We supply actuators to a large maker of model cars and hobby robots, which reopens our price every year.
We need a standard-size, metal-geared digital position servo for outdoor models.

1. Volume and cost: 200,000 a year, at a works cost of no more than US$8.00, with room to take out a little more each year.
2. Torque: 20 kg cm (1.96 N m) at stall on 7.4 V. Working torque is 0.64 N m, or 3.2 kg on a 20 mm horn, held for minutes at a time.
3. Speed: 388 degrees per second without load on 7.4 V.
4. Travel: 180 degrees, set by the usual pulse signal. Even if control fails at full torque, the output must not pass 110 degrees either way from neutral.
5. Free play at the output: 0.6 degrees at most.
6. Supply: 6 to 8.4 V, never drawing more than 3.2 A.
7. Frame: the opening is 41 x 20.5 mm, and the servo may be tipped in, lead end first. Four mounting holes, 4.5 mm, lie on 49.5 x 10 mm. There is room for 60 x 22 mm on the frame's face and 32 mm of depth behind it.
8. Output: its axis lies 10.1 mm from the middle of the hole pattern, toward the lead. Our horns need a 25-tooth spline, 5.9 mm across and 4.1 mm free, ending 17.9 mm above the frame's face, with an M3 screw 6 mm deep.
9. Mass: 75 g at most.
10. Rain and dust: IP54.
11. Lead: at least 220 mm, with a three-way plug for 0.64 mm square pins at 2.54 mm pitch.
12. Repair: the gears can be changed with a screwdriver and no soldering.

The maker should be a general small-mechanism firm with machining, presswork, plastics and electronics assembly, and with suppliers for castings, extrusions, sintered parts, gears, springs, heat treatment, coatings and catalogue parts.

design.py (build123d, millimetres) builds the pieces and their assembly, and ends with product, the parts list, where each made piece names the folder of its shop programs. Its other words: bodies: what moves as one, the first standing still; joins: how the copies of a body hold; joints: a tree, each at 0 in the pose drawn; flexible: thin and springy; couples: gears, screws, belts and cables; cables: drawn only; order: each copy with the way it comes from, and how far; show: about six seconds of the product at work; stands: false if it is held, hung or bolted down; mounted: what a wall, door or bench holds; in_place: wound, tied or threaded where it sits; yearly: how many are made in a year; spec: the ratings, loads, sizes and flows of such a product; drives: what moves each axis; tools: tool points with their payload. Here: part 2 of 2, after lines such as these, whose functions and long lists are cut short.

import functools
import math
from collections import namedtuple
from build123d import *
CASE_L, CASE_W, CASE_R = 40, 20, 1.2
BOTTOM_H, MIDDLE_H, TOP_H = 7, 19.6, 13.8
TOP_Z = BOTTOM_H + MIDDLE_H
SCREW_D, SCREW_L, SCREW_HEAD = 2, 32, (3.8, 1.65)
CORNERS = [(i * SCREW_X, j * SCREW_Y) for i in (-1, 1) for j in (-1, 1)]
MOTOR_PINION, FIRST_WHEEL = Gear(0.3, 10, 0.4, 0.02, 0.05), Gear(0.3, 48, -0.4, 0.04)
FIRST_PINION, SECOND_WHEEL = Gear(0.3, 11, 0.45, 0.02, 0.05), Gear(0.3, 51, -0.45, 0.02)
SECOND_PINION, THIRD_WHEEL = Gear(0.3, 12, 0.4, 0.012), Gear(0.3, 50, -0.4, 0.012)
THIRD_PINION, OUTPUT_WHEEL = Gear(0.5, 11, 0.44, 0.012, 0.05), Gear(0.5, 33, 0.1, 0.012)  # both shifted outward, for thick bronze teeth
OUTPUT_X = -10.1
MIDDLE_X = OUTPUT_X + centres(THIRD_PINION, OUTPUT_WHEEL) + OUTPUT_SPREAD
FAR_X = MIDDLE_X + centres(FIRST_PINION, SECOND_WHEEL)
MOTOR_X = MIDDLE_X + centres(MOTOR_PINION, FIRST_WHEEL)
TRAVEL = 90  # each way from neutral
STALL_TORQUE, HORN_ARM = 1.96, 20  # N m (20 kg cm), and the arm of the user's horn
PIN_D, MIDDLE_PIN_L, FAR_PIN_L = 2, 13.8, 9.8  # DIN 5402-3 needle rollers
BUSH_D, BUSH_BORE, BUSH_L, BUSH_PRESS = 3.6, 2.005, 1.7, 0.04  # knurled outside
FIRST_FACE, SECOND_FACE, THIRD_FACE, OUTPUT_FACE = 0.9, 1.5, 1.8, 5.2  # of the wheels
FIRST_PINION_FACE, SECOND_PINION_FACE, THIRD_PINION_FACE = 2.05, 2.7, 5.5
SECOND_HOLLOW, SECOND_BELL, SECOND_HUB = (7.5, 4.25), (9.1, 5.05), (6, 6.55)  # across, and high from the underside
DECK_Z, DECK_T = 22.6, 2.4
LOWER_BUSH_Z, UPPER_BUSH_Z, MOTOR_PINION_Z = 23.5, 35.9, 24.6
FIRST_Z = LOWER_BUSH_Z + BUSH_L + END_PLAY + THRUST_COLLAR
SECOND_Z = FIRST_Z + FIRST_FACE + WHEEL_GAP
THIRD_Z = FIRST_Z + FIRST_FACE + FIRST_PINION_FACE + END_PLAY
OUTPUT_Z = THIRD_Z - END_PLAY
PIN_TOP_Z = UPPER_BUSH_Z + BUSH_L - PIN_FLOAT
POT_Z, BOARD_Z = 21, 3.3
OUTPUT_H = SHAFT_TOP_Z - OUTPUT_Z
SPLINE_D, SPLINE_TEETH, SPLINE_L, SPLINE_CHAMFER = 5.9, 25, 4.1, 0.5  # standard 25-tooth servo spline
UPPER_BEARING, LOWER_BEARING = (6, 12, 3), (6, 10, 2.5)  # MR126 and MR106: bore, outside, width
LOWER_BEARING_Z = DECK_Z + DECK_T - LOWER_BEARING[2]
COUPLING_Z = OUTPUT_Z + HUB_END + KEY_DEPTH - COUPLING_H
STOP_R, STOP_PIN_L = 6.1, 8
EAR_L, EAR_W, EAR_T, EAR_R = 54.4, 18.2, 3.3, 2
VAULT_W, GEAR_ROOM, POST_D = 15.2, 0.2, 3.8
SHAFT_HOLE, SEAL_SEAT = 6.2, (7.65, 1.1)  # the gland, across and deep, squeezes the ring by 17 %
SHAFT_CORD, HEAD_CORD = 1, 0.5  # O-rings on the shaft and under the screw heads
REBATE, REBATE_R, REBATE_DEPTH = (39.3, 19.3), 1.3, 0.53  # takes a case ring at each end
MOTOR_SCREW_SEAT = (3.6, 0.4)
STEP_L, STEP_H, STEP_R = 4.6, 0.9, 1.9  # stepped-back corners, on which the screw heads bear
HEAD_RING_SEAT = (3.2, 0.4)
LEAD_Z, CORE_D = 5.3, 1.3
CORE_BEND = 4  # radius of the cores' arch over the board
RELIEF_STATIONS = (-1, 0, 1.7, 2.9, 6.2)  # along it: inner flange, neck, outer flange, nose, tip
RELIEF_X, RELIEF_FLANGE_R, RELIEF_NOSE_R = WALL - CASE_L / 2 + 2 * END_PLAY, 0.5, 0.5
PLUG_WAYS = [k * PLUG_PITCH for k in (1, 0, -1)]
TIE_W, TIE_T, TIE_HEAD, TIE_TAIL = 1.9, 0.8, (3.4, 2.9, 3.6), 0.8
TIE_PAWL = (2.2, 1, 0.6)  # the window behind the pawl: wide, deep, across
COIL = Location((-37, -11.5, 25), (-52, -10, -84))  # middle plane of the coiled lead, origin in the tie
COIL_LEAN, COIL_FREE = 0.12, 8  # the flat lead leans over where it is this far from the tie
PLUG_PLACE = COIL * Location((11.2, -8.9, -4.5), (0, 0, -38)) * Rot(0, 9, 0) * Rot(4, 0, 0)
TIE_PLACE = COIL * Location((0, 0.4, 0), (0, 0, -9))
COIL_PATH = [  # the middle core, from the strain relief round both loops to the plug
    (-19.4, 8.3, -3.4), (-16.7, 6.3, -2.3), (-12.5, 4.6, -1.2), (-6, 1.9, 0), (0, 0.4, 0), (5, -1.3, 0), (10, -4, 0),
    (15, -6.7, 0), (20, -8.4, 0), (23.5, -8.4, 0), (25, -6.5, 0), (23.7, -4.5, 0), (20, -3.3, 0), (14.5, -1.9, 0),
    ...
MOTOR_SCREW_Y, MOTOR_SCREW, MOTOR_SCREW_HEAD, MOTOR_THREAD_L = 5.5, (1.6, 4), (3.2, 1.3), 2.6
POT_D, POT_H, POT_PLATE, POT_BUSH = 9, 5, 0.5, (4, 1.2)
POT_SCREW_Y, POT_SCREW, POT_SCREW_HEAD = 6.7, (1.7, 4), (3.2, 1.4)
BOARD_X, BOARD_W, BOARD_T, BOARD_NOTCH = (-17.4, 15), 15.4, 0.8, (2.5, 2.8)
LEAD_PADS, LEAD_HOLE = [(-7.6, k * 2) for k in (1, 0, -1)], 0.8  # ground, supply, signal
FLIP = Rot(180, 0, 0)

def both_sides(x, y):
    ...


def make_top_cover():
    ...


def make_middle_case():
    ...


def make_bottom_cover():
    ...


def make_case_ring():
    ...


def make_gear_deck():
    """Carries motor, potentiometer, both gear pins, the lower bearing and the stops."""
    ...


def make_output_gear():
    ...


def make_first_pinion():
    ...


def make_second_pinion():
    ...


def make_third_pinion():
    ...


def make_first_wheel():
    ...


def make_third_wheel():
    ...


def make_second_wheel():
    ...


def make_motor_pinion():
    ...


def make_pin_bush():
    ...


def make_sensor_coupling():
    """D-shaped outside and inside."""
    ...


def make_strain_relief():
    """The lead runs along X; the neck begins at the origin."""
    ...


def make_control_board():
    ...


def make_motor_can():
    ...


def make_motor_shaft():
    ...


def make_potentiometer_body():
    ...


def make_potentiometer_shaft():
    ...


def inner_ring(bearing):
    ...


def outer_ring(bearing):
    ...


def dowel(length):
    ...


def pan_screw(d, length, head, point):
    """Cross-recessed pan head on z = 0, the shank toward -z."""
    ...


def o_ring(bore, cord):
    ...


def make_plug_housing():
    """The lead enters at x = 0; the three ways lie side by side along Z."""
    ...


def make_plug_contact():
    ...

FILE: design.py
def make_cable_tie():
    """Closed round five turns of the lead, which run along X."""
    tall, deep = 5 * CORE_D + GEAR_ROOM, 3 * CORE_D + GEAR_ROOM
    with BuildPart() as tie:
        with Locations((0, -tall / 2 - TIE_T, 0.5)):
            Box(*TIE_HEAD, align=(Align.CENTER, Align.MAX, Align.CENTER))
            fillet(tie.edges(), TIE_T / 2)
            with Locations((0, -TIE_HEAD[1], -TIE_T)):
                Box(*TIE_PAWL, align=(Align.CENTER, Align.MIN, Align.CENTER), mode=Mode.SUBTRACT)
            Box(TIE_W, TIE_HEAD[1] + TIE_TAIL, TIE_T, align=(Align.CENTER, Align.MAX, Align.CENTER))
        with BuildSketch(Plane.YZ):
            RectangleRounded(tall + 2 * TIE_T + GEAR_ROOM, deep + 2 * TIE_T, CORE_D / 2 + TIE_T)
            RectangleRounded(tall, deep, CORE_D / 2, mode=Mode.SUBTRACT)
        extrude(amount=TIE_W / 2, both=True)
    return tie.part


# ================================================================ assembly
POSE = Location(Plane(origin=(CASE_W, 0, EAR_L / 2), x_dir=(0, 0, -1), z_dir=(-1, 0, 0)))


def at(x, y, z, turn=0):
    return POSE * Location((x, y, z), (0, 0, turn))


def meshing(gear, turn, toward, mate):
    """How far the mate is turned, which lies in the direction `toward` from a gear that is turned by `turn`."""
    return toward + 180 + (180 - (turn - toward) * gear.teeth) / mate.teeth


THIRD_TURN = meshing(OUTPUT_WHEEL, 0, 0, THIRD_PINION)
SECOND_TURN = meshing(THIRD_WHEEL, THIRD_TURN, 0, SECOND_PINION)
FIRST_TURN = meshing(SECOND_WHEEL, SECOND_TURN, 180, FIRST_PINION)
ROTOR_TURN = meshing(FIRST_WHEEL, FIRST_TURN, 0, MOTOR_PINION)


def point(*xyz):
    return list((POSE * Pos(*xyz)).position)


def way(*xyz):
    return list((POSE * Pos(*xyz)).position - POSE.position)


def lead_core(k, finish):
    """Upright from its hole in the board, over an arch into the strain relief, and through the coil to its contact in the plug."""
    side, (x, y), top = (1 - k) * CORE_D, LEAD_PADS[k], BOARD_Z + BOARD_T
    crest, entry = Vector(x - CORE_BEND, y, top + CORE_BEND), Vector(RELIEF_X - RELIEF_STATIONS[0], side, LEAD_Z)
    outward = Vector(-1, 0, 0)
    falling = 2 * (entry - crest).normalized().dot(outward) * (entry - crest).normalized() - outward  # midway between two equal arcs
    stations = [(Vector(x, y, top), Vector(0, 0, 1)), (crest, outward), ((crest + entry) / 2, falling), (entry, outward)]
    points = [Vector(RELIEF_X - s, side, LEAD_Z) for s in (RELIEF_STATIONS[2], RELIEF_STATIONS[-1] - 1, RELIEF_STATIONS[-1])]
    points += [(COIL * Pos(u, v - side * COIL_LEAN * min(1, abs(u) / COIL_FREE), w + side)).position for u, v, w in COIL_PATH]
    points += [(PLUG_PLACE * Pos(s, 0, PLUG_WAYS[k])).position for s in (-0.5, 1)]
    legs = [(b - a).normalized() for a, b in zip(points, points[1:])]
    stations += zip(points, [(a + b).normalized() for a, b in zip([legs[0], *legs], [*legs, legs[-1]])])
    return {"d": CORE_D, "finish": finish, "through": [["case", point(*place), way(*heading)] for place, heading in stations]}


if __name__ == "__main__":
    bush, case_ring, contact = make_pin_bush(), make_case_ring(), make_plug_contact()
    case_screw = pan_screw(SCREW_D, SCREW_L, SCREW_HEAD, 1)
    motor_screw = pan_screw(*MOTOR_SCREW, MOTOR_SCREW_HEAD, 0.3)
    pot_screw = pan_screw(*POT_SCREW, POT_SCREW_HEAD, 1)
    head_ring = o_ring(SCREW_D, HEAD_CORD)
    assembly = Compound(children=[
        at(0, 0, BOTTOM_H) * make_middle_case(),  # Middle case-1
        at(0, 0, TOP_Z) * make_top_cover(),  # Top cover-1
        at(0, 0, 0) * make_bottom_cover(),  # Bottom cover-1
        at(0, 0, DECK_Z) * make_gear_deck(),  # Gear deck-1
        at(OUTPUT_X, 0, OUTPUT_Z) * make_output_gear(),  # Output gear-1
        at(OUTPUT_X - STOP_R, 0, OUTPUT_Z + OUTPUT_FACE - STOP_PIN_L) * dowel(STOP_PIN_L),  # Stop pin-1
        at(OUTPUT_X, 0, UPPER_BUSH_Z) * inner_ring(UPPER_BEARING),  # Upper bearing inner ring-1
        at(OUTPUT_X, 0, UPPER_BUSH_Z) * outer_ring(UPPER_BEARING),  # Upper bearing outer ring-1
        at(OUTPUT_X, 0, LOWER_BEARING_Z) * inner_ring(LOWER_BEARING),  # Lower bearing inner ring-1
        at(OUTPUT_X, 0, LOWER_BEARING_Z) * outer_ring(LOWER_BEARING),  # Lower bearing outer ring-1
        at(OUTPUT_X, 0, UPPER_BUSH_Z + UPPER_BEARING[2] + SEAL_SEAT[1] / 2) * o_ring(UPPER_BEARING[0], SHAFT_CORD),  # Shaft ring-1
        at(OUTPUT_X, 0, COUPLING_Z) * make_sensor_coupling(),  # Sensor coupling-1
        at(MIDDLE_X, 0, THIRD_Z + THIRD_PINION_FACE, THIRD_TURN) * make_third_pinion(),  # Third pinion-1
        at(MIDDLE_X, 0, THIRD_Z + THIRD_PINION_FACE + THIRD_FACE, THIRD_TURN) * FLIP * make_third_wheel(),  # Third wheel-1
        at(FAR_X, 0, SECOND_Z + SECOND_HUB[1], SECOND_TURN) * FLIP * make_second_pinion(),  # Second pinion-1
        at(FAR_X, 0, SECOND_Z, SECOND_TURN) * make_second_wheel(),  # Second wheel-1
        at(MIDDLE_X, 0, FIRST_Z + FIRST_FACE, FIRST_TURN) * FLIP * make_first_pinion(),  # First pinion-1
        at(MIDDLE_X, 0, FIRST_Z, FIRST_TURN) * make_first_wheel(),  # First wheel-1
        at(MOTOR_X, 0, MOTOR_PINION_Z, ROTOR_TURN) * make_motor_pinion(),  # Motor pinion-1
        at(MIDDLE_X, 0, PIN_TOP_Z - MIDDLE_PIN_L) * dowel(MIDDLE_PIN_L),  # Middle pin-1
        at(FAR_X, 0, PIN_TOP_Z - FAR_PIN_L) * dowel(FAR_PIN_L),  # Far pin-1
        at(MIDDLE_X, 0, LOWER_BUSH_Z) * bush,  # Pin bush-1
        *[at(x, 0, UPPER_BUSH_Z + BUSH_L) * FLIP * bush for x in (MIDDLE_X, FAR_X)],  # Pin bush
        at(MOTOR_X, 0, DECK_Z) * make_motor_can(),  # Motor can-1
        at(MOTOR_X, 0, DECK_Z) * make_motor_shaft(),  # Motor shaft-1
        *[at(x, y, DECK_Z + DECK_T - MOTOR_SCREW_SEAT[1]) * motor_screw for x, y in both_sides(MOTOR_X, MOTOR_SCREW_Y)],  # Motor screw
        at(OUTPUT_X, 0, POT_Z) * make_potentiometer_body(),  # Potentiometer body-1
        at(OUTPUT_X, 0, POT_Z) * make_potentiometer_shaft(),  # Potentiometer shaft-1
        *[at(x, y, POT_Z - POT_PLATE) * FLIP * pot_screw for x, y in both_sides(OUTPUT_X, POT_SCREW_Y)],  # Potentiometer screw
        at(0, 0, BOARD_Z) * make_control_board(),  # Control board-1
        *[at(0, 0, z) * case_ring for z in (BOTTOM_H + REBATE_DEPTH / 2, TOP_Z - REBATE_DEPTH / 2)],  # Case ring
        *[at(x, y, STEP_H) * FLIP * case_screw for x, y in CORNERS],  # Case screw
        *[at(x, y, STEP_H + HEAD_RING_SEAT[1] / 2) * head_ring for x, y in CORNERS],  # Screw ring
        at(RELIEF_X, 0, LEAD_Z, 180) * make_strain_relief(),  # Strain relief-1
        POSE * PLUG_PLACE * make_plug_housing(),  # Plug housing-1
        *[POSE * PLUG_PLACE * Pos(0, 0, z) * contact for z in PLUG_WAYS],  # Plug contact
        POSE * TIE_PLACE * make_cable_tie(),  # Cable tie-1
    ])

MOTOR = "brushed DC motor 17 x 18, knurled shaft 1.5, 7.4 V, 19200 rpm, 11.2 mN m and 3.4 A stalled"
POT = "servo potentiometer 9 mm, 5k linear, 220 deg, flatted shaft 2, long board legs at 2.5"
PLUG = "servo plug, JR type, 3 ways at 2.54, 3 A"
UPPER, LOWER = "ball bearing MR126, 6 x 12 x 3", "ball bearing MR106, 6 x 10 x 2.5"
NYLON = {"material": "PA6-GF30", "finish": "#232426 plastic"}
BRASS = {"material": "brass C360", "finish": "brass"}
HARD = {"material": "case-hardening steel 16MnCr5", "finish": "blackened steel"}
DOWEL = {"material": "hardened steel, 60 HRC", "finish": "ground steel"}
RING = {"material": "bearing steel", "finish": "steel"}
NBR = {"material": "rubber NBR", "finish": "black rubber"}
ABOVE, BELOW = way(0, 0, 1), way(0, 0, -1)


def hinge(name, x, **more):
    return {"name": name, "type": "hinge", "on": "case", "moves": name, "at": point(x, 0, OUTPUT_Z), "axis": ABOVE, **more}


def mesh(follows, drive, pinion_gear, wheel, between):
    return {"follows": follows, "drive": drive, "ratio": -wheel.teeth / pinion_gear.teeth, "between": between}


def put(side, travel, *copies):
    return {"put": list(copies), "from": side, "travel": travel}


def copies(name, count):
    return [f"{name}-{k + 1}" for k in range(count)]


product = {
    "name": "Digital servo 20 kg cm, 180 degrees",
    "yearly": 200000,
    "pieces": {
        "Top cover": {"folder": "top_cover", **NYLON},
        "Middle case": {"folder": "middle_case", "material": "aluminium 6063-T6", "finish": "#e0321e anodised aluminium"},
        "Bottom cover": {"folder": "bottom_cover", **NYLON},
        "Gear deck": {"folder": "gear_deck", **NYLON},
        "Output gear": {"folder": "output_gear", "material": "phosphor bronze", "finish": "bronze"},
        "Third pinion": {"folder": "third_pinion", **HARD},
        "Third wheel": {"folder": "third_wheel", **HARD},
        "Second pinion": {"folder": "second_pinion", **HARD},
        "Second wheel": {"folder": "second_wheel", **BRASS},
        "First pinion": {"folder": "first_pinion", **HARD},
        "First wheel": {"folder": "first_wheel", **BRASS},
        "Motor pinion": {"folder": "motor_pinion", "material": "free-cutting steel 11SMnPb30", "finish": "blackened steel"},
        "Pin bush": {"folder": "pin_bush", **BRASS},
        "Sensor coupling": {"folder": "sensor_coupling", "material": "acetal (POM)", "finish": "white plastic"},
        "Strain relief": {"folder": "strain_relief", "material": "TPE", "finish": "black rubber"},
        "Control board": {"folder": "control_board", "material": "FR4", "finish": "red plastic"},  # red solder mask
        "Motor can": {"bought": MOTOR, "material": "steel", "finish": "zinc steel", "grams": 16,
                      "threads": [{"male": False, "d": MOTOR_SCREW[0], "pitch": 0.35, "from": [x, y, 0], "to": [x, y, -MOTOR_THREAD_L]} for x, y in both_sides(0, MOTOR_SCREW_Y)]},
        "Motor shaft": {"bought": MOTOR, "material": "steel", "finish": "steel", "grams": 0.18},  # the armature's mass is counted with the can
        "Potentiometer body": {"bought": POT, "material": "PBT, steel plate", "finish": "green plastic", "grams": 1.1},
        "Potentiometer shaft": {"bought": POT, "material": "steel", "finish": "steel", "grams": 0.15},
        "Upper bearing inner ring": {"bought": UPPER, **RING, "grams": 0.36},
        "Upper bearing outer ring": {"bought": UPPER, **RING, "grams": 0.92},
        "Lower bearing inner ring": {"bought": LOWER, **RING, "grams": 0.18},
        "Lower bearing outer ring": {"bought": LOWER, **RING, "grams": 0.4},
        "Middle pin": {"bought": "needle roller 2 x 13.8, hardened and ground steel, DIN 5402-3", **DOWEL, "grams": 0.34},
        "Far pin": {"bought": "needle roller 2 x 9.8, hardened and ground steel, DIN 5402-3", **DOWEL, "grams": 0.24},
        "Stop pin": {"bought": "hardened dowel pin 2 m6 x 8, steel, ISO 8734", **DOWEL, "grams": 0.2},
        "Case screw": {"bought": "TAPPING 2x32", "finish": "blackened steel"},
        "Motor screw": {"bought": "ISO7045 M1.6x4"},  # bought with a thread-locking patch
        "Potentiometer screw": {"bought": "TAPPING 1.7x4"},
        "Case ring": {"folder": "case_ring", "material": "TPE", "finish": "black rubber"},
        "Shaft ring": {"bought": "ORING 6x1", **NBR},
        "Screw ring": {"bought": "ORING 2x0.5", **NBR},
        "Plug housing": {"bought": PLUG, "material": "PBT", "finish": "black plastic", "grams": 0.25},
        "Plug contact": {"bought": PLUG, "material": "phosphor bronze", "finish": "gold", "grams": 0.08},
        "Cable tie": {"bought": "cable tie 1.9 x 60, nylon", "material": "pa66", "finish": "black plastic", "grams": 0.1, "flexible": True},
    },
    "bodies": {
        "case": ["Middle case-1"],
        "output": ["Output gear-1", "Stop pin-1", "Upper bearing inner ring-1", "Lower bearing inner ring-1", "Sensor coupling-1", "Potentiometer shaft-1"],
        "third gear": ["Third pinion-1", "Third wheel-1"],
        "second gear": ["Second pinion-1", "Second wheel-1"],
        "first gear": ["First pinion-1", "First wheel-1"],
        "rotor": ["Motor shaft-1", "Motor pinion-1"],
    },
    "joins": [
        *[[f"{stage} pinion-1", f"{stage} wheel-1", "press"] for stage in ("First", "Second", "Third")],
        ["Motor pinion-1", "Motor shaft-1", "press"],
        ["Stop pin-1", "Output gear-1", "press"],
        ["Upper bearing outer ring-1", "Top cover-1", "press"],
        ["Lower bearing outer ring-1", "Gear deck-1", "press"],
        ["Sensor coupling-1", "Potentiometer shaft-1", "press"],
        ["Sensor coupling-1", "Output gear-1", "press"],
        ["Pin bush-1", "Gear deck-1", "press"],
        ["Pin bush-2", "Top cover-1", "press"],
        ["Pin bush-3", "Top cover-1", "press"],
        ["Far pin-1", "Gear deck-1", "press"],  # a push fit; the floors of its two seats keep it in
        ["Control board-1", "Motor can-1", "solder"],  # every joint of the board in tin-silver-copper solder, SAC305
        ["Control board-1", "Potentiometer body-1", "solder"],
    ],
    "joints": [
        hinge("output", OUTPUT_X, range=[-TRAVEL, TRAVEL]),  # the controller's range; the stop pin meets the deck's blocks 6.6 degrees further on
        hinge("third gear", MIDDLE_X), hinge("second gear", FAR_X), hinge("first gear", MIDDLE_X), hinge("rotor", MOTOR_X),
    ],
    "couples": [
        mesh("third gear", "output", THIRD_PINION, OUTPUT_WHEEL, ["Third pinion-1", "Output gear-1"]),
        mesh("second gear", "third gear", SECOND_PINION, THIRD_WHEEL, ["Second pinion-1", "Third wheel-1"]),
        mesh("first gear", "second gear", FIRST_PINION, SECOND_WHEEL, ["First pinion-1", "Second wheel-1"]),
        mesh("rotor", "first gear", MOTOR_PINION, FIRST_WHEEL, ["Motor pinion-1", "First wheel-1"]),
    ],
    "drives": [{"joint": "output", "by": ["Motor can-1", "Motor shaft-1"], "rated": 0.64, "peak": STALL_TORQUE, "speed": 388, "brake": False}],
    "tools": [{"on": "Output gear-1", "at": point(OUTPUT_X, HORN_ARM, OUTPUT_Z + OUTPUT_H), "payload_kg": 3.2}],  # at the hole of the user's horn
    # Supply rail: 6 to 8.4 V from the user's pack, 3 A at most; red core to J1.2, brown core (ground) to J1.1.
    # Logic rail: 3.3 V, 10 mA, from regulator U2; feeds controller U1 and the potentiometer.
    # Motor: H-bridge Q1 to Q4, switched by U1 and interlocked by the level shifters Q5 and Q6; its two tabs are soldered into the board.
    # Both low sides together brake it. Shunt R6 and U1's comparator hold it to 3 A, so stall gives 2 N m from 7.4 V up.
    # Potentiometer: its three legs stand in RV1 (ground, wiper to U1's converter, 3.3 V). Command pulse: orange core to J1.3.
    # There is no holding brake, fan, fuse or stop button: the user cuts the supply.
    # U1 is loaded through pad TP1; its program (position loop, dead time, current limit, cut-off after 8 s of stall) is not part of this design
    "cables": [lead_core(0, "#3a1c16 plastic"), lead_core(1, "#c0141e plastic"), lead_core(2, "#f08a1e plastic")],
    "order": [  # along the way each gear's bore is lapped to size after pressing, teeth and pins are greased, and the board is soldered
        {"put": ["Middle case-1"]},
        {"group": "motor", "steps": [{"put": ["Motor can-1", "Motor shaft-1"]}, put(ABOVE, 5, "Motor pinion-1")]},
        {"group": "deck", "steps": [
            {"put": ["Gear deck-1"]}, put(ABOVE, 10, "Pin bush-1", "Far pin-1"),
            put(ABOVE, 8, "Lower bearing inner ring-1", "Lower bearing outer ring-1"),
            put(BELOW, 10, "@motor"), put(ABOVE, 12, *copies("Motor screw", 2)),
            put(BELOW, 15, "Potentiometer body-1", "Potentiometer shaft-1"), put(BELOW, 22, *copies("Potentiometer screw", 2))]},
        put(ABOVE, 28, "@deck"),
        put(ABOVE, 18, "Middle pin-1"),
        {"group": "first gear", "steps": [{"put": ["First wheel-1"]}, put(ABOVE, 4, "First pinion-1")]},
        put(ABOVE, 15, "@first gear"),
        {"group": "second gear", "steps": [{"put": ["Second wheel-1"]}, put(ABOVE, 5, "Second pinion-1")]},
        put(ABOVE, 14, "@second gear"),
        {"group": "output", "steps": [{"put": ["Output gear-1"]}, put(ABOVE, 20, "Stop pin-1"), put(BELOW, 5, "Sensor coupling-1")]},
        put(ABOVE, 16, "@output"),
        {"group": "third gear", "steps": [{"put": ["Third wheel-1"]}, put(BELOW, 5, "Third pinion-1")]},
        put(ABOVE, 18, "@third gear"),
        put(ABOVE, 20, "Case ring-2"),
        {"group": "top", "steps": [
            {"put": ["Top cover-1"]}, put(BELOW, 14, "Pin bush-2", "Pin bush-3"), put(BELOW, 15, "Shaft ring-1"),
            put(BELOW, 14, "Upper bearing inner ring-1", "Upper bearing outer ring-1")]},
        put(ABOVE, 20, "@top"),
        put(BELOW, 6, "Control board-1"),  # it comes with the lead soldered on, and stops on the motor's rear boss and the potentiometer's legs
        put(BELOW, 8, "Case ring-1"),
        put(BELOW, 8, "Strain relief-1"),  # it comes on the lead, with the board
        put(BELOW, 10, "Bottom cover-1"),
        put(BELOW, 5, *copies("Screw ring", 4)),
        put(BELOW, 34, *copies("Case screw", 4)),
        {"put": ["Plug housing-1", *copies("Plug contact", 3)], "from": way(-1, 0, 0), "travel": 10},
        {"put": ["Cable tie-1"], "in_place": "tied"},
    ],
    "show": [
        {"move": {"output": TRAVEL}, "seconds": 1.2}, {"move": {"output": -TRAVEL}, "seconds": 2.2},
        {"move": {"output": TRAVEL / 2}, "seconds": 1.6}, {"move": {"output": 0}, "seconds": 1},
    ],
    "stands": False,
    "mounted": ["Top cover-1"],  # by its ears, on the user's frame
    "spec": {
        "grams": 62,
        "volts": 7.4,
        "mates": [["Output gear-1", "M3"]],
        "loads": [{"joint": "output", "newton_metres": STALL_TORQUE},
                  {"on": "Output gear-1", "newtons": 1000 * STALL_TORQUE / HORN_ARM, "way": way(0, 1, 0), "at": point(OUTPUT_X, 0, OUTPUT_Z + OUTPUT_H - SPLINE_L / 2)}],
    },
}
